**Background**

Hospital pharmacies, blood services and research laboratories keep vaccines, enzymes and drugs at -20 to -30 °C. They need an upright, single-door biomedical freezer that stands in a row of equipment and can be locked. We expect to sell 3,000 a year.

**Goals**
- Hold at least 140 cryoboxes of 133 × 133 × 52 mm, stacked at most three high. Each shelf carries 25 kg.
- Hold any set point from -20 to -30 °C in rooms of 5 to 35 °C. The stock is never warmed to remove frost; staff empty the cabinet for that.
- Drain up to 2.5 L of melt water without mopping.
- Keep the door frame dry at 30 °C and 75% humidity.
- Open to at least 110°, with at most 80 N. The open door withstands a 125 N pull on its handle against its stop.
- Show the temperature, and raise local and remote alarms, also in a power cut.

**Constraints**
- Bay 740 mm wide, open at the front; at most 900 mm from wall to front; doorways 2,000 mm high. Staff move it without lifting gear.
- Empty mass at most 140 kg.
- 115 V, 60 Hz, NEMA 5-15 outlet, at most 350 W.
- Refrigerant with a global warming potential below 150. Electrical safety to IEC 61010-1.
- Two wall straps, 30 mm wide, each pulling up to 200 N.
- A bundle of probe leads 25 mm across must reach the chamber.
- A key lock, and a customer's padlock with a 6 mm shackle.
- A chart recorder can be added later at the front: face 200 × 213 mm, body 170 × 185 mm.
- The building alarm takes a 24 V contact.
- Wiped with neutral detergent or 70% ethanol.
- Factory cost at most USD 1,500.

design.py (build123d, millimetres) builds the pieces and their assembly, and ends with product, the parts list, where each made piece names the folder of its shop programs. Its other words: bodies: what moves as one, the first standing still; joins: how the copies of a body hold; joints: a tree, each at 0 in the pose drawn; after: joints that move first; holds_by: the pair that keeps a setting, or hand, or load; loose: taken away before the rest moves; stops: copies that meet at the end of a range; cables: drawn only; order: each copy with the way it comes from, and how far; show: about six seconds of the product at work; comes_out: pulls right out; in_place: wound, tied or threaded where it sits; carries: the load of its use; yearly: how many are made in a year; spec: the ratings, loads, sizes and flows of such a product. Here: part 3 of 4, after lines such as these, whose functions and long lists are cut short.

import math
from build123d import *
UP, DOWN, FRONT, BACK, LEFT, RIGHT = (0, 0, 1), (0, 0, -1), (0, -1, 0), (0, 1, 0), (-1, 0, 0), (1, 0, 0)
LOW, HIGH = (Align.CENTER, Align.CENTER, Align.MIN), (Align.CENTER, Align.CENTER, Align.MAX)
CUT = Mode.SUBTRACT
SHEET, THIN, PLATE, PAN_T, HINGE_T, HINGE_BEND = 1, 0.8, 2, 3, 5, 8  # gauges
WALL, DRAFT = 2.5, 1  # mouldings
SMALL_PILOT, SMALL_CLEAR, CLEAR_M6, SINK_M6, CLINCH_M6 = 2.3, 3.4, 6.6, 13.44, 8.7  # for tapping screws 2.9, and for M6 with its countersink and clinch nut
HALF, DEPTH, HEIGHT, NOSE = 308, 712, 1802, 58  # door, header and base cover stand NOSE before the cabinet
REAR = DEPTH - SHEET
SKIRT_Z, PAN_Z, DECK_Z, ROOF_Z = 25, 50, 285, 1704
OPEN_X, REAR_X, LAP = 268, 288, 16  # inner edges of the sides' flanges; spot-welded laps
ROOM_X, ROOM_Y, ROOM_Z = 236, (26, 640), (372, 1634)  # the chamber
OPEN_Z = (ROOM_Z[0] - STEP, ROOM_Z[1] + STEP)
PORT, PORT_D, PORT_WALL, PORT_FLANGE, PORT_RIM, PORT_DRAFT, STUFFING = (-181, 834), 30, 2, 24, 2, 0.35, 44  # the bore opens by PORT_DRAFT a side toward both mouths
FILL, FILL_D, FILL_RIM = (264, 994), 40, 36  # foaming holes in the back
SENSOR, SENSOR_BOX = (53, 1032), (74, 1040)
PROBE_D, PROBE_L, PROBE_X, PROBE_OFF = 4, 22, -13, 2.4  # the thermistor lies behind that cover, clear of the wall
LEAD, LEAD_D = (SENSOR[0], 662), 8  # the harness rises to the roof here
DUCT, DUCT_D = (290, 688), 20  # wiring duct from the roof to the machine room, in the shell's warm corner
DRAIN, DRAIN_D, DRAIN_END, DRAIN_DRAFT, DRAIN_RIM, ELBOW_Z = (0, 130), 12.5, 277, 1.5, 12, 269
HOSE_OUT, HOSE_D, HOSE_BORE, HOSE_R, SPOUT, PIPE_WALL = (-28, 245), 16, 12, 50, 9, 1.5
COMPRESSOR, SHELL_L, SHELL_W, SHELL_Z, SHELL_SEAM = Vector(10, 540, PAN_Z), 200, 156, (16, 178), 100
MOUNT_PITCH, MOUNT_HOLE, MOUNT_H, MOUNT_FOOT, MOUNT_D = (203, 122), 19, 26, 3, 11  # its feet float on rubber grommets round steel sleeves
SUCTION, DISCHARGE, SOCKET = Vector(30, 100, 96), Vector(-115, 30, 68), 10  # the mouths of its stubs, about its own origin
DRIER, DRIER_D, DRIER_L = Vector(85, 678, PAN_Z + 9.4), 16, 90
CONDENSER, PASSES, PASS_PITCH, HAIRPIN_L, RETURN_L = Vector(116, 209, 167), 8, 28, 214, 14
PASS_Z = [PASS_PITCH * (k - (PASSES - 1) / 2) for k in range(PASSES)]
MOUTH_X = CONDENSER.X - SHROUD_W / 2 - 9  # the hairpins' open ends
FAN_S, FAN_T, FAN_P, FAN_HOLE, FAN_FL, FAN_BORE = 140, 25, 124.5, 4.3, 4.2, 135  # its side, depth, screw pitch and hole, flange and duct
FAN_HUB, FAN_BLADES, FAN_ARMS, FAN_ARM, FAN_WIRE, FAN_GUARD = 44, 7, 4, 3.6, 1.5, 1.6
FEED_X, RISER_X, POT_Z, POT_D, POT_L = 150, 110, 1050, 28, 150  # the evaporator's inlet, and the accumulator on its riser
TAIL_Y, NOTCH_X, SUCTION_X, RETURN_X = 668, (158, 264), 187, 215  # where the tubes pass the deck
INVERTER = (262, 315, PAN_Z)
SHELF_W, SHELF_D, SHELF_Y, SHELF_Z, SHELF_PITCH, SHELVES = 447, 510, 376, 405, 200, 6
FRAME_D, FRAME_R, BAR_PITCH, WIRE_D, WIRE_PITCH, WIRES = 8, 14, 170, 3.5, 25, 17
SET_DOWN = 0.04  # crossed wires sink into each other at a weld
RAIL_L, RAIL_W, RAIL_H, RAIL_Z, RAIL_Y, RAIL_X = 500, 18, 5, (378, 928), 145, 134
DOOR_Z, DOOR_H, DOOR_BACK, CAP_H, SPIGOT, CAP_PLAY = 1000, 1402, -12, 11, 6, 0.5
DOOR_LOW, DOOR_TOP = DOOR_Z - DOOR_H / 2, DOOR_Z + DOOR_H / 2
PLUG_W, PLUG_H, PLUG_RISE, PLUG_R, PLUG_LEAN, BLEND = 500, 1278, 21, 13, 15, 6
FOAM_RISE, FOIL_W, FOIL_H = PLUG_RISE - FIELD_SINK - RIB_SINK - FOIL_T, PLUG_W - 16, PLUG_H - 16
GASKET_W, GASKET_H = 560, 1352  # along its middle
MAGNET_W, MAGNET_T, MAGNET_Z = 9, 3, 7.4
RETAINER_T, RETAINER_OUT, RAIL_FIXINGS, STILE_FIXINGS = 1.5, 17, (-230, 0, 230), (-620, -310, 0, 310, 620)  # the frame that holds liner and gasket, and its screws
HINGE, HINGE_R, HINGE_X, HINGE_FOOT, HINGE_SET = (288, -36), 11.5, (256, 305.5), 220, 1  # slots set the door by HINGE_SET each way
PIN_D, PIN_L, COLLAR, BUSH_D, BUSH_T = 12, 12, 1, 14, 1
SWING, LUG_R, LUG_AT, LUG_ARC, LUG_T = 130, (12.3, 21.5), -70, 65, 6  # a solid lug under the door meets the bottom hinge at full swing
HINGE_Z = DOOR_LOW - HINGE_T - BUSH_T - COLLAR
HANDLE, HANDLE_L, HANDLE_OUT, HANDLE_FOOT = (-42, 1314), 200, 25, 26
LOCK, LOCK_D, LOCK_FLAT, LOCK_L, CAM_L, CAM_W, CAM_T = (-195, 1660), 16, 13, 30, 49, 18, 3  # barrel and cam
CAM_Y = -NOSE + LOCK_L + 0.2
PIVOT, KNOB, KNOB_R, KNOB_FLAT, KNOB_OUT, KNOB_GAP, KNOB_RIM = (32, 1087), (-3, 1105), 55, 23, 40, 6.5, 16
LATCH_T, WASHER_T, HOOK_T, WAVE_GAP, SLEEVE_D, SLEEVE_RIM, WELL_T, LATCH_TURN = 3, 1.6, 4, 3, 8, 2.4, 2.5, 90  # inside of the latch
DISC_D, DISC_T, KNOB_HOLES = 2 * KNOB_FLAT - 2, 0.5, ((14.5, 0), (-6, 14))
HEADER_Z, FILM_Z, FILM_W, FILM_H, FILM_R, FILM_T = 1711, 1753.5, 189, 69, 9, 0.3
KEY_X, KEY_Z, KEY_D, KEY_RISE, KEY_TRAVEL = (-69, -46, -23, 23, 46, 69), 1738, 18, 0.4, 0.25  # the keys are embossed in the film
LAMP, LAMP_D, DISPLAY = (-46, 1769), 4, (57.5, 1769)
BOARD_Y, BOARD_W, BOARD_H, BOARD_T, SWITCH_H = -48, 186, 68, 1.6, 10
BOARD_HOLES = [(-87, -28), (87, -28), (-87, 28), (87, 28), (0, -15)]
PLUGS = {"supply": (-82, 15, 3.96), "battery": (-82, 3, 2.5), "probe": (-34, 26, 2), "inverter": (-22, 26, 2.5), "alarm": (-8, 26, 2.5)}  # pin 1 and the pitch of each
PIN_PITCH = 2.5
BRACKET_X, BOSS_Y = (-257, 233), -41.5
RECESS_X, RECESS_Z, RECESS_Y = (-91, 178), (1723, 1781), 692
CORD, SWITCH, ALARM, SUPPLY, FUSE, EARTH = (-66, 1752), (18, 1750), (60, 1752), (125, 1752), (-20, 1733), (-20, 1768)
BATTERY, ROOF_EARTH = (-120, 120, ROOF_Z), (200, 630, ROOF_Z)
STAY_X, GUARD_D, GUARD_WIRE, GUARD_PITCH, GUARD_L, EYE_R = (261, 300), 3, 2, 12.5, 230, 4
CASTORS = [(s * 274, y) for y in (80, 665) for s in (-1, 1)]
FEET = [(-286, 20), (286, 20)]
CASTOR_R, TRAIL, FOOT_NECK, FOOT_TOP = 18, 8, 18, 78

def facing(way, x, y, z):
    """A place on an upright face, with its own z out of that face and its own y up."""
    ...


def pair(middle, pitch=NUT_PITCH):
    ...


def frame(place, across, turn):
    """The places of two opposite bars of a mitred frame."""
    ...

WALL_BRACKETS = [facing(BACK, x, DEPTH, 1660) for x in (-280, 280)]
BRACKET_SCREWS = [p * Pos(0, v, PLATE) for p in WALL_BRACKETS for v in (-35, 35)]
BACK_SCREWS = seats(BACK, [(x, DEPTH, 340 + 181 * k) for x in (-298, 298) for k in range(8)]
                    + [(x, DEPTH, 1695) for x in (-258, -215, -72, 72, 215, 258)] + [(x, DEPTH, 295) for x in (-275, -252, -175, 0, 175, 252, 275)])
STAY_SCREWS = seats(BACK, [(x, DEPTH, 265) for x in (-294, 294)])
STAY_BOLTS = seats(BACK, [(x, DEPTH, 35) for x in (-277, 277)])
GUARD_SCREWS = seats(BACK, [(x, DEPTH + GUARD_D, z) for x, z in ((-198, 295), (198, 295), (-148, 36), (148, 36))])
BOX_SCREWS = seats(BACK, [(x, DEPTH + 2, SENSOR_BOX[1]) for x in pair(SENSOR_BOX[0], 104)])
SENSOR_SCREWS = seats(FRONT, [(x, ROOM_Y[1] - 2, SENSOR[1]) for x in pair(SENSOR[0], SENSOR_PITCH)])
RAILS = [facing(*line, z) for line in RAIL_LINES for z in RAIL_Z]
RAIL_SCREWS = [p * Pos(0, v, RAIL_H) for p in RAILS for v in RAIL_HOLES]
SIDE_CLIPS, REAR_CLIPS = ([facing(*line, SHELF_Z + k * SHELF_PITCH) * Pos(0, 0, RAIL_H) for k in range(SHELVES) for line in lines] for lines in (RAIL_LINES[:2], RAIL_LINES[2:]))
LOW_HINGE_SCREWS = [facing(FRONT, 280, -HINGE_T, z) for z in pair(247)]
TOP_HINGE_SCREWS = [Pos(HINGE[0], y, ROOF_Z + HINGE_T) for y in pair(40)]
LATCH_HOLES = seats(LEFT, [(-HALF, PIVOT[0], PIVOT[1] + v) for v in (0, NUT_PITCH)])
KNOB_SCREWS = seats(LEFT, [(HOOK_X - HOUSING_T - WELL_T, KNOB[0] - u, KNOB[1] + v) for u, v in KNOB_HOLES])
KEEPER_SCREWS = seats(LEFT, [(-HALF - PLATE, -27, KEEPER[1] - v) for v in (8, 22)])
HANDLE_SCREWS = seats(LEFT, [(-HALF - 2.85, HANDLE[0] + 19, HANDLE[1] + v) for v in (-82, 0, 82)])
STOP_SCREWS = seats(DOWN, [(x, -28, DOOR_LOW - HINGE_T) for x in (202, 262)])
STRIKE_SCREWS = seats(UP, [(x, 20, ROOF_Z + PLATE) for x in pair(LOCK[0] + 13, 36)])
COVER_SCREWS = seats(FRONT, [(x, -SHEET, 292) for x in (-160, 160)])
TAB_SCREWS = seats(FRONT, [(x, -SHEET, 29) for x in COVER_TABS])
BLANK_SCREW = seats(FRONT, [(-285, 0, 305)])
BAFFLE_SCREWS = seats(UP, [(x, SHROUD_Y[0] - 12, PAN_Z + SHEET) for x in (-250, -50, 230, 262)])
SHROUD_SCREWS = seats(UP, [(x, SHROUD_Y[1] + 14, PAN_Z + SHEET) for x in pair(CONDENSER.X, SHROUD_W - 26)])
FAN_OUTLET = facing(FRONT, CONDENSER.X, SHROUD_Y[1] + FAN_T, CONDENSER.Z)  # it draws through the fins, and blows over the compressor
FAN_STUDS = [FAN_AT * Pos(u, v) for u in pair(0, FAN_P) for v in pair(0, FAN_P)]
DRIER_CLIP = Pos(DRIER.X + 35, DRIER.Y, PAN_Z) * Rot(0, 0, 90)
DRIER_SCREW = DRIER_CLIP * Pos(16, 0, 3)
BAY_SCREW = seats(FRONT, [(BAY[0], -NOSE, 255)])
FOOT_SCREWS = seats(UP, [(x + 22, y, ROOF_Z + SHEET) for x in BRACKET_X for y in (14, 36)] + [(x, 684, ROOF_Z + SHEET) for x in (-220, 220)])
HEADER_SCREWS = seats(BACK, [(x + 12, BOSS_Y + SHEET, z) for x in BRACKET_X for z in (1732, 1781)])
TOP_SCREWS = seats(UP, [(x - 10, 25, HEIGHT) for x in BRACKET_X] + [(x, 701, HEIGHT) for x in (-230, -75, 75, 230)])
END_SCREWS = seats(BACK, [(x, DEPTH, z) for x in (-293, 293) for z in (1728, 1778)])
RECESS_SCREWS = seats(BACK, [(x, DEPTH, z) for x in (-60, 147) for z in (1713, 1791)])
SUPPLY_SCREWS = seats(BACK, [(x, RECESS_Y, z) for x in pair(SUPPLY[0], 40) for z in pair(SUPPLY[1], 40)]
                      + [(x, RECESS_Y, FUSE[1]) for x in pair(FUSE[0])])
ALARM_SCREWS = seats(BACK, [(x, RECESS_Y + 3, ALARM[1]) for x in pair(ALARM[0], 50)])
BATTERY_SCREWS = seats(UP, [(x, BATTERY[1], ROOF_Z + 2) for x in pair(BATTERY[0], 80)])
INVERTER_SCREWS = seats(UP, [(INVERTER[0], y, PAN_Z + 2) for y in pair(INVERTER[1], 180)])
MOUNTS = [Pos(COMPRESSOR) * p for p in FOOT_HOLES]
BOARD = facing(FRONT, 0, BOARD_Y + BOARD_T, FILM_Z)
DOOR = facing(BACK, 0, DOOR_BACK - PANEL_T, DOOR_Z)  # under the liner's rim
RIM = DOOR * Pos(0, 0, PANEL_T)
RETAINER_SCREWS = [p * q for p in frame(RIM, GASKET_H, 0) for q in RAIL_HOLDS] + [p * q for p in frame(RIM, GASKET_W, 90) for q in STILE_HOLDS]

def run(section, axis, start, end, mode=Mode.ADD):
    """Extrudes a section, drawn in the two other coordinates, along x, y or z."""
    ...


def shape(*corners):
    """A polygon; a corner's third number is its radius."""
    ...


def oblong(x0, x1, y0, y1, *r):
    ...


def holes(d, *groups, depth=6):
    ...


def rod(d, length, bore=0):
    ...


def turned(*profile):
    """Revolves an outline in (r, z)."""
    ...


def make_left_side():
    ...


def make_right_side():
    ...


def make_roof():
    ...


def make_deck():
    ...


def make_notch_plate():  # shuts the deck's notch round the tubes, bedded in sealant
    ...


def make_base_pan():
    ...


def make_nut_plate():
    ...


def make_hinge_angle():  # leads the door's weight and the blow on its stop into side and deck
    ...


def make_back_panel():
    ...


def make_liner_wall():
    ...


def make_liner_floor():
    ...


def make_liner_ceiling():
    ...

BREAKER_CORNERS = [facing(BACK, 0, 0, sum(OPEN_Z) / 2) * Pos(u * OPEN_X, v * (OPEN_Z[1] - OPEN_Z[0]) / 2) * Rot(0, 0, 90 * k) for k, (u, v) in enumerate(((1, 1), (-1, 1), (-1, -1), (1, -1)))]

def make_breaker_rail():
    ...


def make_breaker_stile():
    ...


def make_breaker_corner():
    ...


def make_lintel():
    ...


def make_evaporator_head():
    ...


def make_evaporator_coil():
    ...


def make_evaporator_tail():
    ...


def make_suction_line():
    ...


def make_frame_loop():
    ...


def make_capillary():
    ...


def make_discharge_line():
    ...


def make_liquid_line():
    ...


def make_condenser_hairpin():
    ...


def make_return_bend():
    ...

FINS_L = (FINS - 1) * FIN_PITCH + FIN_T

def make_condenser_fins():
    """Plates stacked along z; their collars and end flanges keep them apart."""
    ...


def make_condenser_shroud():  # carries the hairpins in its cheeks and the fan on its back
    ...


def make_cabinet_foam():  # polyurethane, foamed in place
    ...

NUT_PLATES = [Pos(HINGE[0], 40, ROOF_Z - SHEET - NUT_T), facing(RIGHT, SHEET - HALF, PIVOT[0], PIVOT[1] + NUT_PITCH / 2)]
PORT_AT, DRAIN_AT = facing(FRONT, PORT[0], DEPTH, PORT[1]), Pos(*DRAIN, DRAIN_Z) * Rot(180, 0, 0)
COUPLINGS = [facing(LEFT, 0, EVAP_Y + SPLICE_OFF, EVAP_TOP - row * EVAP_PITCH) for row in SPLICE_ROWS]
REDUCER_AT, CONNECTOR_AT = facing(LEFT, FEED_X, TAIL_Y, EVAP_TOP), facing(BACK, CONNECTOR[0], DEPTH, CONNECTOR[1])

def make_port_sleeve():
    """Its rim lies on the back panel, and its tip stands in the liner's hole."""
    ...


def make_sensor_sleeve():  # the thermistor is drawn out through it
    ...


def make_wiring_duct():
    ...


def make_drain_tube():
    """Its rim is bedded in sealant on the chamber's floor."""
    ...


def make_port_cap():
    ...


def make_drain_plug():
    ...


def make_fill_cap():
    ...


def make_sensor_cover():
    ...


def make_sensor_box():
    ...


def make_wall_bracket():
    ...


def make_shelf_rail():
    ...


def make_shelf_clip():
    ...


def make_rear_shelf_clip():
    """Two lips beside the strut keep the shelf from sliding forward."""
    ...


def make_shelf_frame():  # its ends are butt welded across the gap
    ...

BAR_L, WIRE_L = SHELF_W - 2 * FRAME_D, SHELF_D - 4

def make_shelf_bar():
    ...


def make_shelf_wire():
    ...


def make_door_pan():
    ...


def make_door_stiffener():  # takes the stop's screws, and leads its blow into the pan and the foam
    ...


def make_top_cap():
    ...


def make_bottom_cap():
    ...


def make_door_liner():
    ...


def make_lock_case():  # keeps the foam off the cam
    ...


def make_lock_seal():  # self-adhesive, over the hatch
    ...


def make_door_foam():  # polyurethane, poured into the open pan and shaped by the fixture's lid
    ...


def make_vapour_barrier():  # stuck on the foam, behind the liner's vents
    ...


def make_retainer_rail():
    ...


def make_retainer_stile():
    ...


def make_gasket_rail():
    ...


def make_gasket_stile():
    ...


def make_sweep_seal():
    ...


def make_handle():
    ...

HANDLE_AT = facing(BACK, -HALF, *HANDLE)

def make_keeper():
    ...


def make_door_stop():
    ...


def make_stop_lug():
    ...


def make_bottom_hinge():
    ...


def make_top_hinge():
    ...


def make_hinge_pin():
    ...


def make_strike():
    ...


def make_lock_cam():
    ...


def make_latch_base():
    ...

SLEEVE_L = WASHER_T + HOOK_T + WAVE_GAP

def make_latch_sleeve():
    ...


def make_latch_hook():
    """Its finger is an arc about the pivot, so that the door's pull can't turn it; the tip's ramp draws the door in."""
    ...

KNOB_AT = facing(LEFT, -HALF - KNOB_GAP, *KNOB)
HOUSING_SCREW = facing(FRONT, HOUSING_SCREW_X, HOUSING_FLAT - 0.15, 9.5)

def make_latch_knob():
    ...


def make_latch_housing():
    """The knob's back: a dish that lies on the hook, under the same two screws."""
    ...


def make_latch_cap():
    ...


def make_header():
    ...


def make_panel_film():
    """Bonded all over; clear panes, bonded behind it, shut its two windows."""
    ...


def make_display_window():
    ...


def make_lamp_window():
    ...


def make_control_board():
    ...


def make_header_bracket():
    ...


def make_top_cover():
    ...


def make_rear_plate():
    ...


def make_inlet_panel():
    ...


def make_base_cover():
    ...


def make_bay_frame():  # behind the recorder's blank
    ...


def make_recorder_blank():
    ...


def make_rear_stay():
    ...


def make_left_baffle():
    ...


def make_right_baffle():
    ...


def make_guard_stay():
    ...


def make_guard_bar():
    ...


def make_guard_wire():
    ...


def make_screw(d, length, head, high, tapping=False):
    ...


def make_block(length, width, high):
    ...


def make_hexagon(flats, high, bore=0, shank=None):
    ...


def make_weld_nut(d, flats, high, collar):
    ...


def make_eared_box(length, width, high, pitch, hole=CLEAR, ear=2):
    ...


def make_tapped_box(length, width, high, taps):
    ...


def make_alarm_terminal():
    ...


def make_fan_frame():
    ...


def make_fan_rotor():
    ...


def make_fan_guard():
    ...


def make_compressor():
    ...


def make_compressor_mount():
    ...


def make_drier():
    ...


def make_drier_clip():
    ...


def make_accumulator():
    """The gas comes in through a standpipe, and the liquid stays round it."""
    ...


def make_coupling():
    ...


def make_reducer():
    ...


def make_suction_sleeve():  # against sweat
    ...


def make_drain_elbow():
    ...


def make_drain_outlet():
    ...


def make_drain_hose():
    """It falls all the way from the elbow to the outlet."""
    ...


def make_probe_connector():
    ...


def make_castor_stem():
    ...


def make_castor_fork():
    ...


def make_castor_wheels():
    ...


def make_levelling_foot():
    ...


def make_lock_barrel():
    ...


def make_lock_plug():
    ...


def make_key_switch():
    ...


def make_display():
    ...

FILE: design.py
def make_switch_housing():
    with BuildPart() as housing:
        run(oblong(-7.5, 7.5, -10.5, 10.5, 1), "z", 0, 2)
        Box(12.8, 19, 12.5, align=HIGH)
        run(shape((-9.5, -1), (-10.1, -1.1), (-9.5, -7), (9.5, -7), (10.1, -1.1), (9.5, -1)), "x", -3, 3)  # snap wedges
        run(oblong(-5.6, 5.6, -8.5, 8.5), "z", -5, 2, CUT)
        with Locations((0, 0, -12.5), (0, 7, -12.5)):
            Box(4.8, 0.8, 7.5, align=HIGH)
        holes(1.3, [facing(RIGHT, 0, 0, 1)], depth=6.1)
    return housing.part


def make_switch_rocker():
    with BuildPart() as rocker:
        run(shape((-7.5, -1), (7.5, -1), (7.5, 2.5), (0, 2.5), (-7, 5)), "x", -5.4, 5.4)
        with Locations(facing(RIGHT, 0, 0, 1)):
            Cylinder(0.6, 12)
    return rocker.part


def make_cord_bushing():
    with BuildPart() as bush:
        add(turned((4, 7), (8.5, 7, 1), (8.5, 0), (6.9, 0), (6.9, -1.1), (7.5, -1.1), (6.1, -11), (4, -11)))
        run(oblong(-9, 9, -6.2, 6.2), "z", -11, 7, Mode.INTERSECT)
    return bush.part


def make_grommet():
    r = LEAD_D / 2
    return turned((1.75, 2), (r + 1.5, 2, 1), (r + 1.5, 0), (r, 0), (r, -SHEET), (r + 1.5, -SHEET), (r, -3), (1.75, -3))


def make_ring_terminal():
    with BuildPart() as terminal:
        add(rod(8.5, 0.8, 4.3))
        run(oblong(3.5, 9, -1.7, 1.7), "z", 0, 0.8)
        add(facing(RIGHT, 7.5, 0, 2.2) * rod(4.4, 10, 2.4))
    return terminal.part


def make_cord_plug():  # NEMA 5-15P
    with BuildPart() as plug:
        run(oblong(-13, 13, -13.5, 13.5, 7), "z", 0, 26)
        add(turned((0, 26), (7, 26), (5, 46), (0, 46)))
        with Locations((-6.35, 5.2), (6.35, 5.2)):
            Box(1.52, 6.35, 17.5, align=HIGH)
        with Locations((0, -6.7)):
            Cylinder(2.38, 20.6, align=HIGH)
    return plug.part


if __name__ == "__main__":
    tapper, long_tapper, small_tapper = make_screw(4.2, 9.5, 8, 3.5, True), make_screw(4.2, 13, 8, 3.5, True), make_screw(2.9, 9.5, 5.5, 2.4, True)
    hinge_screw, bolt, pan_m3, pan_m4 = make_screw(5, 12, 8.5, 5), make_hexagon(13, 5.3, shank=(8, 12)), make_screw(3, 6, 5.6, 2.4), make_screw(4, 8, 8, 3.1)
    weld_m4, nut_m8, nut_m10, nut_plate = make_weld_nut(4, 9, 3.5, 0.55), make_weld_nut(8, 14, 6.5, 0.9), make_weld_nut(10, 17, 8, 1.15), make_nut_plate()
    breaker_rail, breaker_stile, gasket_rail, gasket_stile = make_breaker_rail(), make_breaker_stile(), make_gasket_rail(), make_gasket_stile()
    short_magnet, long_magnet, sweep_seal = *[make_block(side - 12, MAGNET_W, MAGNET_T) for side in (GASKET_W, GASKET_H)], make_sweep_seal()
    rail, clip, rear_clip, shelf_frame, shelf_bar, shelf_wire = make_shelf_rail(), make_shelf_clip(), make_rear_shelf_clip(), make_shelf_frame(), make_shelf_bar(), make_shelf_wire()
    guard_stay, guard_bar, rear_stay, washer = make_guard_stay(), make_guard_bar(), make_rear_stay(), rod(10, 1, 5.3)
    retainer_rail, retainer_stile, hose_clip = make_retainer_rail(), make_retainer_stile(), rod(HOSE_D + 1.2, 8, HOSE_D - 0.4)
    stem, fork, wheels, foot = make_castor_stem(), make_castor_fork(), make_castor_wheels(), make_levelling_foot()
    pin, bush = make_hinge_pin(), turned((PIN_D / 2, BUSH_T), (10, BUSH_T), (10, 0), (BUSH_D / 2, 0), (BUSH_D / 2, -10.4), (BUSH_D / 2 - 0.2, -11), (PIN_D / 2, -11))
    stop_screw, clinch_nut = turned((0, 0), (SINK_M6 / 2, 0), (3, -3.72), (3, -15.4), (2.4, -16), (0, -16)), turned((3, 4), (5.5, 4), (5.5, 0), (CLINCH_M6 / 2, 0), (CLINCH_M6 / 2, -0.9), (3, -0.9))
    long_m4, spacer, coupling = make_screw(4, 12, 8, 3.1), rod(8, RAIL_H - SHEET, 4.3), make_coupling()
    breaker_corner, hairpin, return_bend, fan_screw = make_breaker_corner(), make_condenser_hairpin(), make_return_bend(), make_screw(4.8, 9.5, 9.1, 4, True)
    mount, mount_sleeve, mount_washer, mount_bolt = make_compressor_mount(), rod(MOUNT_D, MOUNT_H, 8.6), rod(24, 2, 8.4), make_hexagon(13, 5.3, shank=(8, 40))
    stud, tooth_washer, nut_m4 = rod(4, 12), rod(8, 0.5, 4.3), make_hexagon(7, 3.2, 4)
    port_cap, fill_cap, wall_bracket, bracket = make_port_cap(), make_fill_cap(), make_wall_bracket(), make_header_bracket()
    key_switch, button, ring = make_key_switch(), rod(3.5, SWITCH_H - 2 - KEY_TRAVEL), make_ring_terminal()
    opening, seal, lock = facing(BACK, 0, 0, sum(OPEN_Z) / 2), RIM * Pos(0, 0, RETAINER_T), facing(FRONT, LOCK[0], -NOSE, LOCK[1])
    shelves = [Pos(0, SHELF_Y, SHELF_Z + FRAME_D / 2 + k * SHELF_PITCH) for k in range(SHELVES)]

    keys = [facing(FRONT, x, BOARD_Y, KEY_Z) for x in KEY_X]
    pivot = LATCH_HOLES[0] * Pos(0, 0, LATCH_T)
    outside, inside = (lambda x, z: facing(BACK, x, RECESS_Y, z)), (lambda x, z: facing(FRONT, x, RECESS_Y - SHEET, z))
    studs = [inside(*EARTH), Pos(ROOF_EARTH)]
    earths = [p * Pos(0, 0, 4.5 * k) * Rot(0, 0, 180 - 180 * k) for p in studs for k in range(2)]  # each lead has its own washer and nut
    assembly = Compound(children=[
        Pos() * make_base_pan(),  # Base pan-1
        Pos() * make_left_side(),  # Left side-1
        Pos() * make_right_side(),  # Right side-1
        Pos() * make_deck(),  # Deck-1
        Pos() * make_roof(),  # Roof-1
        *[p * nut_plate for p in NUT_PLATES],  # Nut plate
        Pos() * make_hinge_angle(),  # Hinge angle-1
        *[Pos(*p, PAN_Z) * nut_m10 for p in CASTORS + FEET],  # Weld nut M10
        *[p * Pos(0, 0, -drop) * Rot(180, 0, 0) * nut_m8 for group, drop in ((MOUNTS, PAN_T), (STAY_BOLTS, SHEET + PAN_T)) for p in group],  # Weld nut M8
        *[p * Pos(0, 0, -drop) * Rot(180, 0, 0) * weld_m4 for group, drop in ((INVERTER_SCREWS, 2 + PAN_T), (GUARD_SCREWS[2:], GUARD_D + SHEET + PAN_T)) for p in group],  # Weld nut M4
        Pos() * make_liner_wall(),  # Liner wall-1
        Pos() * make_liner_floor(),  # Liner floor-1
        Pos() * make_liner_ceiling(),  # Liner ceiling-1
        *[p * breaker_rail for p in frame(opening, OPEN_Z[1] - OPEN_Z[0], 0)],  # Breaker rail
        *[p * breaker_stile for p in frame(opening, 2 * OPEN_X, 90)],  # Breaker stile
        *[p * breaker_corner for p in BREAKER_CORNERS],  # Breaker corner
        facing(BACK, 0, 0, OPEN_Z[1]) * make_lintel(),  # Lintel-1
        Pos() * make_evaporator_head(),  # Evaporator head-1
        Pos() * make_evaporator_coil(),  # Evaporator coil-1
        Pos() * make_evaporator_tail(),  # Evaporator tail-1
        *[p * coupling for p in COUPLINGS],  # Coupling
        Pos(RISER_X, TAIL_Y, POT_Z) * make_accumulator(),  # Accumulator-1
        Pos() * make_suction_line(),  # Suction line-1
        Pos() * make_frame_loop(),  # Frame loop-1
        Pos() * make_capillary(),  # Capillary-1
        REDUCER_AT * make_reducer(),  # Reducer-1
        facing(LEFT, *DRIER) * make_drier(),  # Drier-1
        DRIER_CLIP * make_drier_clip(),  # Drier clip-1
        Pos() * make_notch_plate(),  # Notch plate-1
        PORT_AT * make_port_sleeve(),  # Port sleeve-1
        facing(FRONT, SENSOR[0], DEPTH, SENSOR[1]) * make_sensor_sleeve(),  # Sensor sleeve-1
        Pos(*DUCT, DECK_Z - 5) * make_wiring_duct(),  # Wiring duct-1
        DRAIN_AT * make_drain_tube(),  # Drain tube-1
        Pos(*LEAD, ROOF_Z) * make_grommet(),  # Grommet-1
        CONNECTOR_AT * make_probe_connector(),  # Probe connector-1
        Pos() * make_back_panel(),  # Back panel-1
        *[p * tapper for p in BACK_SCREWS],  # Back screw
        Pos() * make_cabinet_foam(),  # Cabinet foam-1
        *[facing(BACK, s * FILL[0], DEPTH, FILL[1]) * fill_cap for s in (-1, 1)],  # Fill cap
        PORT_AT * Pos(0, 0, 13) * rod(PORT_D + 2, STUFFING),  # Insulating plug-1
        facing(FRONT, SENSOR[0], DEPTH - 1, SENSOR[1]) * rod(DUCT_D - 1.5, 70),  # Sensor plug-1
        *[facing(way, PORT[0], y, PORT[1]) * port_cap for way, y in ((BACK, DEPTH + PORT_RIM), (FRONT, ROOM_Y[1]))],  # Port cap
        *[p * wall_bracket for p in WALL_BRACKETS],  # Wall bracket
        facing(BACK, SENSOR_BOX[0], DEPTH, SENSOR_BOX[1]) * make_sensor_box(),  # Sensor box-1
        *[p * tapper for p in BRACKET_SCREWS + BOX_SCREWS],  # Fitting screw
        facing(RIGHT, SENSOR[0] + PROBE_X - PROBE_L / 2, ROOM_Y[1] - PROBE_OFF, SENSOR[1]) * rod(PROBE_D, PROBE_L),  # Thermistor-1
        facing(FRONT, SENSOR[0], ROOM_Y[1], SENSOR[1]) * make_sensor_cover(),  # Sensor cover-1
        *[p * tapper for p in SENSOR_SCREWS],  # Sensor screw
        *[p * Pos(0, 0, -RAIL_H) * spacer for p in RAIL_SCREWS],  # Rail spacer
        *[p * rail for p in RAILS],  # Shelf rail
        *[p * long_tapper for p in RAIL_SCREWS],  # Rail screw
        *[p * clip for p in SIDE_CLIPS],  # Shelf clip
        *[p * rear_clip for p in REAR_CLIPS],  # Rear shelf clip
        *[p * shelf_frame for p in shelves],  # Shelf frame
        *[p * facing(RIGHT, -BAR_L / 2, y, 0) * shelf_bar for p in shelves for y in pair(0, BAR_PITCH)],  # Shelf bar
        *[p * facing(BACK, (k - WIRES // 2) * WIRE_PITCH, -WIRE_L / 2, (FRAME_D + WIRE_D) / 2 - SET_DOWN) * shelf_wire for p in shelves for k in range(WIRES)],  # Shelf wire
        *[Pos(*p) * stem for p in CASTORS],  # Castor stem
        *[Pos(*p) * fork for p in CASTORS],  # Castor fork
        *[facing(RIGHT, x, y + TRAIL, CASTOR_R) * wheels for x, y in CASTORS],  # Castor wheels
        *[Pos(*p) * foot for p in FEET],  # Levelling foot
        Pos(COMPRESSOR) * make_compressor(),  # Compressor-1
        *[p * mount for p in MOUNTS],  # Compressor mount
        *[p * mount_sleeve for p in MOUNTS],  # Mount sleeve
        *[p * Pos(0, 0, MOUNT_H) * mount_washer for p in MOUNTS],  # Mount washer
        *[p * Pos(0, 0, MOUNT_H + 2) * mount_bolt for p in MOUNTS],  # Mount bolt
        Pos() * make_condenser_shroud(),  # Condenser shroud-1
        facing(RIGHT, *CONDENSER) * Pos(0, 0, -FINS_L / 2) * make_condenser_fins(),  # Condenser fins-1
        *[Pos(MOUTH_X, CONDENSER.Y, CONDENSER.Z + v - PASS_PITCH / 2) * hairpin for v in PASS_Z[::-2]],  # Condenser hairpin
        *[Pos(MOUTH_X + SOCKET, CONDENSER.Y, CONDENSER.Z + v - PASS_PITCH / 2) * Rot(0, 0, 180) * return_bend for v in PASS_Z[-2:0:-2]],  # Return bend
        Pos() * make_discharge_line(),  # Discharge line-1
        Pos() * make_liquid_line(),  # Liquid line-1
        FAN_OUTLET * make_fan_frame(),  # Fan frame-1
        FAN_OUTLET * make_fan_rotor(),  # Condenser fan-1
        FAN_OUTLET * make_fan_guard(),  # Fan guard-1
        *[p * Pos(0, 0, FAN_T + FAN_GUARD) * fan_screw for p in FAN_STUDS],  # Fan screw
        *[p * Pos(0, 0, -SHEET) * stud for p in FAN_STUDS],  # Fan stud
        *[p * Pos(0, 0, FAN_FL) * nut_m4 for p in FAN_STUDS],  # Fan nut
        Pos() * make_suction_sleeve(),  # Suction sleeve-1
        *[p * bolt for p in STAY_BOLTS],  # Bolt
        Pos(INVERTER) * Rot(0, 0, 90) * make_eared_box(160, 50, 120, 180),  # Inverter-1
        *[p * long_m4 for p in INVERTER_SCREWS],  # Inverter screw
        Pos() * make_left_baffle(),  # Left baffle-1
        Pos() * make_right_baffle(),  # Right baffle-1
        *[p * pan_m4 for p in BAFFLE_SCREWS + [DRIER_SCREW] + TAB_SCREWS + SHROUD_SCREWS],  # Pan screw
        *[p * rear_stay for p in (Pos(), Pos(0, REAR + DEPTH) * Rot(0, 0, 180))],  # Rear stay
        *[p * tapper for p in STAY_SCREWS],  # Stay screw
        *[facing(BACK, *p.position) * Pos(0, 0, -GUARD_D / 2) * Rot(0, 0, 180 * (k > 1)) * guard_stay for k, p in enumerate(GUARD_SCREWS)],  # Guard stay
        *[Pos(x, DEPTH + GUARD_D / 2, PAN_Z + 2) * guard_bar for x in (-76, 0, 76)],  # Guard bar
        Pos(0, DEPTH - GUARD_WIRE / 2 + SET_DOWN, PAN_Z + 10) * make_guard_wire(),  # Guard wire-1
        *[p * Pos(0, 0, -GUARD_D - 1) * washer for p in GUARD_SCREWS[2:]],  # Guard washer
        *[p * long_tapper for p in GUARD_SCREWS[:2]],  # Guard screw
        *[p * long_m4 for p in GUARD_SCREWS[2:]],  # Low guard screw
        Pos() * make_drain_hose(),  # Drain hose-1
        Pos(*DRAIN, DECK_Z) * make_drain_elbow(),  # Drain elbow-1
        facing(RIGHT, HALF, *HOSE_OUT) * make_drain_outlet(),  # Drain outlet-1
        facing(LEFT, HALF - SHEET, *HOSE_OUT) * make_hexagon(22, 5, 16),  # Outlet nut-1
        *[p * hose_clip for p in (facing(FRONT, DRAIN[0], DRAIN[1] - 14, ELBOW_Z), facing(LEFT, HALF - 16, *HOSE_OUT))],  # Hose clip
        facing(RIGHT, HALF + SPOUT, *HOSE_OUT) * make_drain_plug(),  # Drain plug-1
        Pos() * make_base_cover(),  # Base cover-1
        Pos() * make_bay_frame(),  # Bay frame-1
        Pos() * make_recorder_blank(),  # Recorder blank-1
        *[p * tapper for p in COVER_SCREWS + BAY_SCREW],  # Cover screw
        BLANK_SCREW[0] * tapper,  # Blanking screw-1
        Pos() * make_bottom_hinge(),  # Bottom hinge-1
        Pos() * make_top_hinge(),  # Top hinge-1
        *[p * pin for p in (Pos(*HINGE, HINGE_Z), Pos(*HINGE, ROOF_Z) * Rot(180, 0, 0))],  # Hinge pin
        *[p * washer for p in LOW_HINGE_SCREWS + TOP_HINGE_SCREWS],  # Hinge washer
        *[p * Pos(0, 0, 1) * hinge_screw for p in LOW_HINGE_SCREWS + TOP_HINGE_SCREWS],  # Hinge screw
        Pos() * make_door_pan(),  # Door pan-1
        Pos(0, 0, DOOR_TOP - CAP_H) * make_top_cap(),  # Top cap-1
        Pos(0, 0, DOOR_LOW + CAP_H) * make_bottom_cap(),  # Bottom cap-1
        *[p * bush for p in (Pos(*HINGE, DOOR_LOW - HINGE_T) * Rot(180, 0, 0), Pos(*HINGE, DOOR_TOP))],  # Hinge bush
        Pos() * make_door_stiffener(),  # Door stiffener-1
        *[Pos(p.position.X, p.position.Y, DOOR_LOW + WALL + PLATE) * clinch_nut for p in STOP_SCREWS],  # Clinch nut
        Pos() * make_lock_case(),  # Lock case-1
        Pos() * make_lock_seal(),  # Lock seal-1
        Pos() * make_door_foam(),  # Door foam-1
        DOOR * Pos(0, 0, FOAM_RISE) * make_vapour_barrier(),  # Vapour barrier-1
        DOOR * make_door_liner(),  # Door liner-1
        *[p * retainer_rail for p in frame(RIM, GASKET_H, 0)],  # Retainer rail
        *[p * retainer_stile for p in frame(RIM, GASKET_W, 90)],  # Retainer stile
        *[p * small_tapper for p in RETAINER_SCREWS],  # Retainer screw
        *[p * gasket_rail for p in frame(seal, GASKET_H, 0)],  # Gasket rail
        *[p * gasket_stile for p in frame(seal, GASKET_W, 90)],  # Gasket stile
        *[p * Pos(0, 0, MAGNET_Z) * short_magnet for p in frame(seal, GASKET_H, 0)],  # Short magnet
        *[p * Pos(0, 0, MAGNET_Z) * long_magnet for p in frame(seal, GASKET_W, 90)],  # Long magnet
        *[p * sweep_seal for p in frame(RIM, PLUG_H + 12, 0)],  # Sweep seal
        HANDLE_AT * make_handle(),  # Handle-1
        Pos() * make_keeper(),  # Keeper-1
        *[p * tapper for p in HANDLE_SCREWS + KEEPER_SCREWS],  # Door screw
        Pos() * make_door_stop(),  # Door stop-1
        *[p * stop_screw for p in STOP_SCREWS],  # Stop screw
        Pos(*HINGE, DOOR_LOW - HINGE_T - LUG_T) * make_stop_lug(),  # Stop lug-1
        lock * make_lock_barrel(),  # Lock barrel-1
        lock * make_lock_plug(),  # Lock plug-1
        lock * Pos(0, 0, -THIN - 3) * make_hexagon(19, 3, LOCK_D),  # Lock nut-1
        facing(BACK, LOCK[0], CAM_Y, LOCK[1]) * make_lock_cam(),  # Lock cam-1
        facing(BACK, LOCK[0], CAM_Y + CAM_T, LOCK[1]) * pan_m4,  # Cam screw-1
        Pos() * make_strike(),  # Strike-1
        *[p * tapper for p in STRIKE_SCREWS],  # Strike screw
        Pos() * make_latch_base(),  # Latch base-1
        pivot * rod(16, WASHER_T, 8.4),  # Latch washer-1
        Pos() * make_latch_hook(),  # Latch hook-1
        pivot * Pos(0, 0, WASHER_T + HOOK_T) * rod(15, WAVE_GAP, 9),  # Wave spring-1
        pivot * make_latch_sleeve(),  # Latch sleeve-1
        pivot * Pos(0, 0, SLEEVE_L + SLEEVE_RIM) * make_screw(5, 20, 8.5, 5),  # Pivot screw-1
        LATCH_HOLES[1] * Pos(0, 0, LATCH_T) * washer,  # Latch stop washer-1
        LATCH_HOLES[1] * Pos(0, 0, LATCH_T + 1) * make_screw(5, 10, 8.5, 5),  # Latch stop screw-1
        KNOB_AT * make_latch_housing(),  # Latch housing-1
        KNOB_AT * make_latch_knob(),  # Latch knob-1
        KNOB_AT * HOUSING_SCREW * small_tapper,  # Housing screw-1
        *[p * pan_m4 for p in KNOB_SCREWS],  # Knob screw
        facing(LEFT, DISC_T - HALF - KNOB_OUT, *KNOB) * make_latch_cap(),  # Latch cap-1
        Pos() * make_header(),  # Header-1
        Pos() * make_panel_film(),  # Panel film-1
        facing(BACK, DISPLAY[0], FILM_T - NOSE, DISPLAY[1]) * make_display_window(),  # Display window-1
        facing(BACK, LAMP[0], FILM_T - NOSE, LAMP[1]) * make_lamp_window(),  # Lamp window-1
        BOARD * make_control_board(),  # Control board-1
        facing(FRONT, DISPLAY[0], BOARD_Y, DISPLAY[1]) * make_display(),  # Display-1
        *[p * key_switch for p in keys],  # Key switch
        *[p * Pos(0, 0, 2 + KEY_TRAVEL) * button for p in keys],  # Key switch button
        *[BOARD * Pos(*p) * Rot(180, 0, 0) * small_tapper for p in BOARD_HOLES],  # Board screw
        *[Pos(x, 0, 0) * bracket for x in BRACKET_X],  # Header bracket
        *[p * long_tapper for p in HEADER_SCREWS],  # Header screw
        Pos() * make_rear_plate(),  # Rear plate-1
        *[p * tapper for p in FOOT_SCREWS + BATTERY_SCREWS],  # Roof screw
        Pos(BATTERY) * make_eared_box(64, 56, 18, 80),  # Battery-1
        Pos() * make_inlet_panel(),  # Inlet panel-1
        *[p * tapper for p in RECESS_SCREWS],  # Inlet screw
        inside(*SUPPLY) * make_tapped_box(56, 56, 28, [(u, v) for u in pair(0, 40) for v in pair(0, 40)]),  # Power supply-1
        inside(*FUSE) * make_tapped_box(42, 18, 24, [(u, 0) for u in pair(0)]),  # Fused terminal block-1
        *[p * pan_m3 for p in SUPPLY_SCREWS],  # Supply screw
        outside(*ALARM) * make_alarm_terminal(),  # Alarm terminal-1
        *[p * small_tapper for p in ALARM_SCREWS],  # Terminal screw
        outside(*SWITCH) * make_switch_housing(),  # Mains switch-1
        outside(*SWITCH) * make_switch_rocker(),  # Mains rocker-1
        outside(*CORD) * make_cord_bushing(),  # Cord bushing-1
        *[p * Pos(0, 0, -SHEET) * stud for p in studs],  # Earth stud
        *[p * tooth_washer for p in earths],  # Earth washer
        *[p * Pos(0, 0, 0.5) * ring for p in earths],  # Earth ring
        *[p * Pos(0, 0, 1.3) * nut_m4 for p in earths],  # Earth nut
        Pos() * make_top_cover(),  # Top cover-1
        *[p * tapper for p in TOP_SCREWS + END_SCREWS],  # Top screw
        facing(LEFT, 120, 800, 13.5) * make_cord_plug(),  # Cord plug-1
    ])


def each(name, count, first=1):
    return [f"{name}-{k}" for k in range(first, first + count)]


def one(*names):
    return [f"{name}-1" for name in names]


def put(copies, way, travel=40, **more):
    return {"put": copies if isinstance(copies, list) else one(copies), "from": way, "travel": travel, **more}


def group(name, steps, way, travel):
    return [{"group": name, "steps": steps}, put(["@" + name], way, travel)]


def earthing(way, *stacks):
    return [put([f"Earth {name}-{k}"], way, 15) for k in stacks for name in ("washer", "ring", "nut")]


def joined(how, copies, *others):
    return [[a, b, how] for a in copies for b in others]


def paired(how, these, those):
    return [[a, b, how] for a, b in zip(these, those)]


def leads(colours, *through, d=1.6, pitch=PIN_PITCH):
    """Wires side by side, one for each colour; each point comes with its direction, and may have a pitch of its own."""
    return [{"d": d, "finish": colour + " plastic", "through": [["cabinet", Vector(p) + (k * (*own, pitch)[0], 0, 0), way] for p, way, *own in through]} for k, colour in enumerate(colours.split())]


def plug(name, way):
    x, y, pitch = PLUGS[name]
    return (BOARD * Pos(x, y, -7)).position, way, pitch


def duct(aside):
    """Down the duct, and through a drip loop under it."""
    x, y = DUCT[0] - PIN_PITCH / 2, DUCT[1] + aside
    return [((x, y, z), DOWN) for z in (ROOF_Z + 15, DECK_Z - 15)] + [((x, y - 80, 115 - aside), FRONT), ((x - 10, y - 200, 215 - aside), FRONT)]


def act(name, joint, start, end, grip, at, by, curve):
    return {"act": name, "joint": joint, "from": start, "to": end, "grip": grip, "at": at, "hold": "Base pan-1", "by": by, "curve": curve, "source": "worked"}


WHITE, IVORY, ZINC = "#f2f2f0 paint", "#f4f2e6 plastic", "zinc steel"
MADE = {
    ("steel DC01", WHITE): ["Left side", "Right side", "Roof", "Deck", "Base pan", "Door pan", "Top cover", "Base cover", "Bay frame", "Recorder blank"],
    ("steel DC01", "#f4f2e6 paint"): ["Liner wall", "Liner floor", "Liner ceiling"],
    ("galvanised steel DX51D", ZINC): ["Back panel", "Rear plate", "Inlet panel", "Rear stay", "Wall bracket", "Header bracket", "Notch plate", "Left baffle", "Right baffle", "Door stiffener", "Condenser shroud"],
    ("structural steel S355", WHITE): ["Nut plate", "Hinge angle"],
    ("structural steel S355", ZINC): ["Bottom hinge", "Top hinge", "Door stop", "Stop lug", "Lock cam"],
    ("mild steel S235", ZINC): ["Strike", "Latch base"],
    ("stainless steel 304", "stainless steel"): ["Shelf rail", "Shelf clip", "Rear shelf clip", "Keeper", "Latch hook", "Hinge pin"],
    ("stainless steel 303", "stainless steel"): ["Latch sleeve"],
    ("structural steel S355", "#f6f4ea paint"): ["Shelf frame", "Shelf bar"],
    ("mild steel S235", "#f6f4ea paint"): ["Shelf wire"],
    ("mild steel S235", "black paint"): ["Guard stay", "Guard bar", "Guard wire"],
    ("copper", "copper"): ["Evaporator head", "Evaporator coil", "Evaporator tail", "Suction line", "Frame loop", "Capillary", "Discharge line", "Liquid line", "Condenser hairpin", "Return bend"],
    ("aluminium 3003-H14", "aluminium"): ["Condenser fins"],
    ("foam", "#e8d9a0 plastic"): ["Cabinet foam", "Door foam"],
    ("PVC", IVORY): ["Breaker rail", "Breaker stile", "Lintel", "Retainer rail", "Retainer stile", "Port sleeve", "Sensor sleeve", "Wiring duct", "Drain tube"],
    ("TPE", "#e4e4dc plastic"): ["Gasket rail", "Gasket stile", "Drain plug"],
    ("rubber EPDM", "#d9d2c4 plastic"): ["Sweep seal"],
    ("rubber EPDM", "black rubber"): ["Port cap", "Lock seal"],
    ("PET", "white plastic"): ["Vapour barrier"],
    ("ABS", "#f2f2f0 plastic"): ["Top cap", "Bottom cap", "Door liner", "Lock case", "Handle", "Latch knob", "Latch housing", "Fill cap"],
    ("ABS", IVORY): ["Breaker corner", "Sensor cover"],
    ("ABS", "#dedac6 plastic"): ["Sensor box"],
    ("ABS V0", "#f2f2f0 plastic"): ["Header"],
    ("PC", "#f2f2f0 plastic"): ["Latch cap"],
    ("PC", "#38383e plastic"): ["Panel film"],
    ("PC", "clear"): ["Display window", "Lamp window"],
    ("FR4", "green plastic"): ["Control board"],
}
STANDARD = {  # the screws of hinges, stop, latch and cam are set with thread locker
    "TAPPING 4.2x9.5": ["Back screw", "Fitting screw", "Sensor screw", "Stay screw", "Cover screw", "Door screw", "Strike screw", "Roof screw", "Inlet screw", "Top screw", "Blanking screw"],
    "TAPPING 4.2x13": ["Rail screw", "Guard screw", "Header screw"], "TAPPING 4.8x9.5": ["Fan screw"], "TAPPING 2.9x9.5": ["Board screw", "Terminal screw", "Retainer screw", "Housing screw"], "ISO10642 M6x16": ["Stop screw"], "CLINCH M6": ["Clinch nut"],
    "ISO4762 M5x12": ["Hinge screw"], "ISO4762 M5x20": ["Pivot screw"], "ISO4762 M5x10": ["Latch stop screw"], "ISO4017 M8x12": ["Bolt"], "ISO4017 M8x40": ["Mount bolt"],
    "ISO7045 M4x8": ["Cam screw", "Knob screw", "Pan screw"], "ISO7045 M4x12": ["Inverter screw", "Low guard screw"], "ISO7045 M3x6": ["Supply screw"], "ISO7089 M5": ["Guard washer", "Hinge washer", "Latch stop washer"],
    "NYLON M8": ["Latch washer"], "STUD M4x12": ["Earth stud", "Fan stud"], "ISO4032 M4": ["Earth nut", "Fan nut"],
}
FAN, CASTOR, CYLINDER = "axial fan 140 x 140 x 25, 12 V, 155 m3/h", "low twin-wheel swivel castor 36, M10 stem, 100 kg", "cam lock cylinder 16 x 30, 2 keys"
TACT, ROCKER = "tactile switch 6 x 6 x 10, surface mount, 2.6 N", "rocker switch 21 x 15, cut-out 19.2 x 13, 1-pole, 10 A"
UNITS = {  # sold as, material, finish, grams, and a thread along z: male, d, pitch, from, to
    "Weld nut M10": ("hexagon weld nut M10 DIN 929", "steel", "steel", 10, (False, 10, 1.5, -1.15, 8)),
    "Weld nut M8": ("hexagon weld nut M8 DIN 929", "steel", "steel", 5, (False, 8, 1.25, -0.9, 6.5)),
    "Weld nut M4": ("hexagon weld nut M4 DIN 929", "steel", "steel", 1.3, (False, 4, 0.7, -0.55, 3.5)),
    "Compressor": ("variable-speed hermetic compressor R290, 115 V, 250 W, with overload protector", "steel", "black paint", 8000),
    "Compressor mount": ("compressor grommet 30 x 25 for a hole 19", "rubber", "black rubber", 11), "Mount sleeve": ("steel sleeve 11 x 8.6 x 26 for a compressor grommet", "steel", ZINC, 7.5),

    "Mount washer": ("large or penny washer ISO7093 M8, 24 x 2, zinc steel", "steel", ZINC, 6.2),
    "Fan frame": (FAN, "PBT-GF30", "black plastic", 116), "Condenser fan": (FAN, "PBT-GF30", "dark grey plastic", 80), "Fan guard": ("wire finger guard for a 140 mm fan", "steel", "chrome", 40),
    "Inverter": ("compressor inverter 115 V 400 W in its case, with fan output", "PC", "black plastic", 900),
    "Drier": ("copper filter drier 16 x 90, ends 5 and 2", "copper", "copper", 35), "Reducer": ("copper reducing coupling 8 to 2", "copper", "copper", 6),
    "Accumulator": ("spun copper suction accumulator 28 x 150 with standpipe and oil hole, ends 8", "copper", "copper", 115), "Drier clip": ("steel P-clip 16 mm, 12 wide, M5, zinc plated", "steel", ZINC, 11.3),
    "Coupling": ("copper straight coupling 8, with a rolled stop", "copper", "copper", 4.3), "Grommet": ("open grommet for a hole 8, bore 3.5, sheet 1", "rubber", "black rubber", 0.4),
    "Probe connector": ("snap-in panel connector with its plug, 2 poles, cut-out 12 x 8, 50 V 3 A", "PA6", "white plastic", 2),
    "Drain elbow": ("PVC elbow, cement socket 12.5 to hose barb 12", "PVC", IVORY, 5), "Outlet nut": ("nylon lock nut M16 x 1.5", "PA6", "white plastic", 1.3, (False, 16, 1.5, 0, 5)),
    "Drain outlet": ("nylon bulkhead hose connector M16 x 1.5, barb 12, mouth 12", "PA6", "white plastic", 4, (True, 16, 1.5, 0, -12)),
    "Drain hose": ("silicone hose 12 x 16", "silicone", "white rubber", 43), "Hose clip": ("spring band hose clip 16, 8 wide", "steel", ZINC, 3),
    "Suction sleeve": ("slit pipe insulation 8 x 5, nitrile foam", "foam", "black rubber", 5), "Insulating plug": ("polyethylene foam plug 32 x 44", "foam", "white plastic", 1),
    "Sensor plug": ("polyethylene foam plug 18.5 x 70, slit", "foam", "white plastic", 0.6),
    "Rail spacer": ("round spacer M4 x 4, bore 4.3, outside 8, nylon", "PA6", "white plastic", 0.16),
    "Wave spring": ("crest-to-crest wave spring 15 x 9, free 7, 100 N at 3", "stainless steel", "stainless steel", 1.5),
    "Castor stem": (CASTOR, "steel", ZINC, 24, (True, 10, 1.5, PAN_Z - PAN_T, PAN_Z - PAN_T + 14)), "Castor fork": (CASTOR, "steel", "black paint", 70), "Castor wheels": (CASTOR, "PA6", "black plastic", 22),
    "Levelling foot": ("levelling foot, fixed base M10 x 60, base 28, 150 kg", "steel", "black plastic", 52, (True, 10, 1.5, FOOT_NECK, FOOT_TOP)),
    "Hinge bush": ("flanged composite bush 12 x 14 x 12, flange 20", "mild steel strip with sintered bronze and PTFE lining", "tin-plated steel", 4.88),
    "Short magnet": ("flexible magnet strip 9 x 3, 548 long", "ferrite", "dark brown plastic", 55), "Long magnet": ("flexible magnet strip 9 x 3, 1340 long", "ferrite", "dark brown plastic", 135),
    "Lock barrel": (CYLINDER, "zinc", "chrome", 22, (True, LOCK_D, 1, 0, -LOCK_L)), "Lock plug": (CYLINDER, "zinc", "nickel", 18, (False, 4, 0.7, -33.2, -22.2)),
    "Lock nut": ("panel nut M16 x 1", "steel", ZINC, 3, (False, LOCK_D, 1, 0, 3)),
    "Thermistor": ("NTC thermistor probe 10 k, sealed, 4 x 22, lead 250", "ABS", "black plastic", 2),
    "Display": ("LED display, 3 digits of 14 mm, common cathode, 2 V 10 mA", "PC", "#301010 plastic", 5),
    "Key switch": (TACT, "PA6", "black plastic", 0.25), "Key switch button": (TACT, "acetal", "grey plastic", 0.08),
    "Battery": ("NiMH alarm battery 7.2 V 1.1 Ah with PTC fuse, in a case with ears", "ABS", "grey plastic", 150),
    "Power supply": ("enclosed power supply 115 V to 12 V 15 W, 56 x 56 x 28", "aluminium", "aluminium", 130),
    "Fused terminal block": ("mains terminal block, 3 poles, with fuse 5 x 20 T 8 A, 250 V", "PA6", "white plastic", 18),
    "Alarm terminal": ("feed-through barrier terminal strip, 5 poles, 30 V 2 A", "PA6", "black plastic", 15),
    "Mains switch": (ROCKER, "PA6", "black plastic", 3), "Mains rocker": (ROCKER, "PA6", "black plastic", 1),
    "Cord bushing": ("snap-in cord clamp and grommet for a hole 14 x 12.6, round cord 8", "PA6", "black plastic", 2),
    "Earth ring": ("crimp ring terminal M4, 1.5 mm2", "copper", "tin", 0.8), "Earth washer": ("serrated lock washer M4 DIN 6798 A", "steel", ZINC, 0.15),
    "Cord plug": ("moulded cord set 5-15P, 3 m of SJT 16/3, 13 A", "PVC", "black plastic", 27),
}
pieces = {name: {"folder": name.lower().replace(" ", "_"), "material": material, "finish": finish} for (material, finish), names in MADE.items() for name in names}
pieces |= {name: {"bought": size} for size, names in STANDARD.items() for name in names}
for name, (sold, material, finish, grams, *threads) in UNITS.items():
    pieces[name] = {"bought": sold, "material": material, "finish": finish, "grams": grams,
                    "threads": [{"male": male, "d": d, "pitch": pitch, "from": [0, 0, a], "to": [0, 0, b]} for male, d, pitch, a, b in threads]}
pieces["Drain hose"] |= {"flexible": True, "tube": HOSE_D}
for name, taps in (("Power supply", [(u, v) for u in pair(0, 40) for v in pair(0, 40)]), ("Fused terminal block", [(u, 0) for u in pair(0)])):
    pieces[name]["threads"] = [{"male": False, "d": 3, "pitch": 0.5, "from": [*p, 0], "to": [*p, 6]} for p in taps]

SIDES, LINER, BREAKERS = one("Left side", "Right side"), one("Liner wall", "Liner floor", "Liner ceiling"), each("Breaker rail", 2) + each("Breaker stile", 2)
GASKETS, MAGNETS = each("Gasket rail", 2) + each("Gasket stile", 2), each("Short magnet", 2) + each("Long magnet", 2)
RETAINERS, BUTTONS = each("Retainer rail", 2) + each("Retainer stile", 2), each("Key switch button", 6)
SHELF = [(f"Shelf frame-{k + 1}", each("Shelf bar", 2, 2 * k + 1), each("Shelf wire", WIRES, WIRES * k + 1), each("Shelf clip", 2, 2 * k + 1) + each("Rear shelf clip", 2, 2 * k + 1)) for k in range(SHELVES)]
GUARD_UPRIGHTS = each("Guard stay", 4) + each("Guard bar", 3)
CORNERS, GROMMETS, HAIRPINS, RETURNS = each("Breaker corner", 4), each("Compressor mount", 4), each("Condenser hairpin", 4), each("Return bend", 3)
CONDENSER_TUBES = [copy for both in zip(HAIRPINS, RETURNS) for copy in both] + HAIRPINS[-1:]
EVAPORATOR = ["Evaporator head-1", "Coupling-1", "Evaporator coil-1", "Coupling-2", "Evaporator tail-1"]
CIRCUIT = one("Compressor", "Discharge line") + CONDENSER_TUBES + one("Liquid line", "Frame loop", "Drier", "Capillary", "Reducer") + EVAPORATOR + one("Accumulator", "Suction line")  # the way of the refrigerant
DOOR_SKIN = one("Door pan", "Top cap", "Bottom cap", "Lock case", "Door stiffener")
LIFTED = 4
FREE = {"lock": 90, "latch": LATCH_TURN}  # before the door opens
FOOT_OFF, FOOT_UP = (PAN_Z - FOOT_TOP) * 360 / 1.5, (PAN_Z - PAN_T - FOOT_NECK) * 360 / 1.5  # off its thread, and screwed right in
INSIDE = RECESS_Y - SHEET
CORES, BLOCK, MODULE = (CORD[0], INSIDE - 12, CORD[1]), Vector(FUSE[0], INSIDE - 24, FUSE[1]), Vector(SUPPLY[0], INSIDE - 28, SUPPLY[1])  # where wires land
DRIVE, TERMINAL_BOX, FAN_MOTOR = Vector(INVERTER) + (0, 0, 120), COMPRESSOR + (SHELL_L / 2 + 10, 0, 115), FAN_OUTLET.position + (-0.8, 0, -FAN_S / 2)
FIN, GRIP = (-HALF - 16, KNOB[0] - 61, KNOB[1]), (-HALF - 15, HANDLE[0] + WALL, HANDLE[1])  # where the fingers lie
LATCH_RUBS = [one("Wave spring", "Latch hook"), one("Latch hook", "Keeper"), "the gasket's push on the hook's ramp"]
DOOR_RUBS = [*MAGNETS, one("Hinge bush", "Hinge pin"), "suction"]

product = {
    "name": "Upright -30 C biomedical freezer, 369 L",
    "yearly": 3000,
    "pieces": pieces,
    "bodies": {
        "cabinet": one("Base pan"),
        "door": DOOR_SKIN + RETAINERS + GASKETS + MAGNETS + one("Door foam", "Vapour barrier", "Door liner", "Handle", "Keeper", "Door stop", "Stop lug", "Lock barrel", "Lock nut", "Lock seal")
        + each("Hinge bush", 2) + each("Sweep seal", 2) + each("Door screw", 5) + each("Stop screw", 2) + each("Clinch nut", 2) + each("Retainer screw", len(RETAINER_SCREWS)),
        "lock": one("Lock plug", "Lock cam", "Cam screw"),
        "latch": one("Latch hook", "Latch housing", "Housing screw", "Latch knob", "Latch cap") + each("Knob screw", 2),
        "shelf": [SHELF[LIFTED][0], *SHELF[LIFTED][1], *SHELF[LIFTED][2]],
        "fan": one("Condenser fan"), "rocker": one("Mains rocker"), "port cap": one("Port cap"), "drain plug": one("Drain plug"),
        **{f"key {k}": [button] for k, button in enumerate(BUTTONS, 1)},
        **{f"{body} {k}": [f"{name}-{k}"] for body, name, n in (("castor", "Castor fork", 4), ("wheel", "Castor wheels", 4), ("foot", "Levelling foot", 2)) for k in range(1, n + 1)},
    },
    "joins": [
        # spot and projection welds
        *joined("weld", one("Base pan", "Deck", "Roof"), *SIDES), *paired("weld", each("Nut plate", 2), one("Roof", "Left side")), *joined("weld", one("Hinge angle"), *one("Right side", "Deck")),
        *joined("weld", each("Weld nut M10", 6) + each("Weld nut M8", 6) + each("Weld nut M4", 4), "Base pan-1"), *joined("weld", LINER[1:], LINER[0]), ["Bay frame-1", "Base cover-1", "weld"],
        *[j for rim, bars, wires, _ in SHELF for j in joined("weld", bars + wires, rim) + joined("weld", wires, *bars)], *joined("weld", GUARD_UPRIGHTS, "Guard wire-1"),
        # TIG welds
        *paired("weld", each("Hinge pin", 2), one("Bottom hinge", "Top hinge")), ["Stop lug-1", "Door stop-1", "weld"],
        # the tubes are torch-brazed, and the capillary is soft-soldered along the suction line; aluminium tape holds evaporator and loop to the steel
        *paired("solder", CIRCUIT, CIRCUIT[1:] + CIRCUIT[:1]), ["Capillary-1", "Suction line-1", "solder"], *joined("glue", EVAPORATOR[::2], "Liner wall-1"), *joined("glue", SIDES, "Frame loop-1"),
        # a mandrel expands the hairpins in the fins' collars and the shroud's cheeks
        *joined("crimp", HAIRPINS, *one("Condenser fins", "Condenser shroud")), *joined("press", each("Fan stud", 4), "Condenser shroud-1"),
        *joined("snap", GROMMETS, "Compressor-1"), *paired("press", each("Mount sleeve", 4), GROMMETS),
        ["Drier clip-1", "Drier-1", "clamp"], ["Thermistor-1", "Sensor cover-1", "snap"], ["Probe connector-1", "Back panel-1", "snap"],
        # liner seams, breakers, sleeves and ducts are set in sealant, then the foam is poured and bonds to all that it meets
        *joined("glue", BREAKERS[2:], LINER[0]), *paired("glue", BREAKERS[:2], LINER[:0:-1]), ["Lintel-1", "Breaker rail-1", "glue"],
        *joined("glue", CORNERS[:2], BREAKERS[0]), *joined("glue", CORNERS[2:], BREAKERS[1]), *joined("glue", CORNERS[1:3], BREAKERS[2]), *joined("glue", CORNERS[::3], BREAKERS[3]),
        *paired("glue", one("Port sleeve", "Sensor sleeve", "Wiring duct", "Drain tube", "Notch plate"), one("Back panel", "Back panel", "Roof", "Liner floor", "Deck")),
        *joined("overmould", one("Cabinet foam"), *SIDES, *LINER, *BREAKERS, *CORNERS, *one("Roof", "Deck", "Back panel", "Port sleeve", "Sensor sleeve", "Wiring duct", "Drain tube")),
        *joined("overmould", one("Door foam"), *DOOR_SKIN), *joined("glue", each("Fill cap", 2), "Back panel-1"),
        *paired("glue", one("Door stiffener", "Lock case", "Lock seal", "Vapour barrier"), one("Door pan", "Door pan", "Lock case", "Door foam")), *joined("press", each("Clinch nut", 2), "Door stiffener-1"),
        # the gasket is heat-welded at its mitres, and its dart is pressed into the retainer
        *paired("snap", GASKETS, RETAINERS), *joined("glue", each("Sweep seal", 2), "Door liner-1"), *joined("weld", GASKETS[:2], *GASKETS[2:]), *paired("press", MAGNETS, GASKETS),
        *paired("press", each("Hinge bush", 2), one("Door stop", "Top cap")),
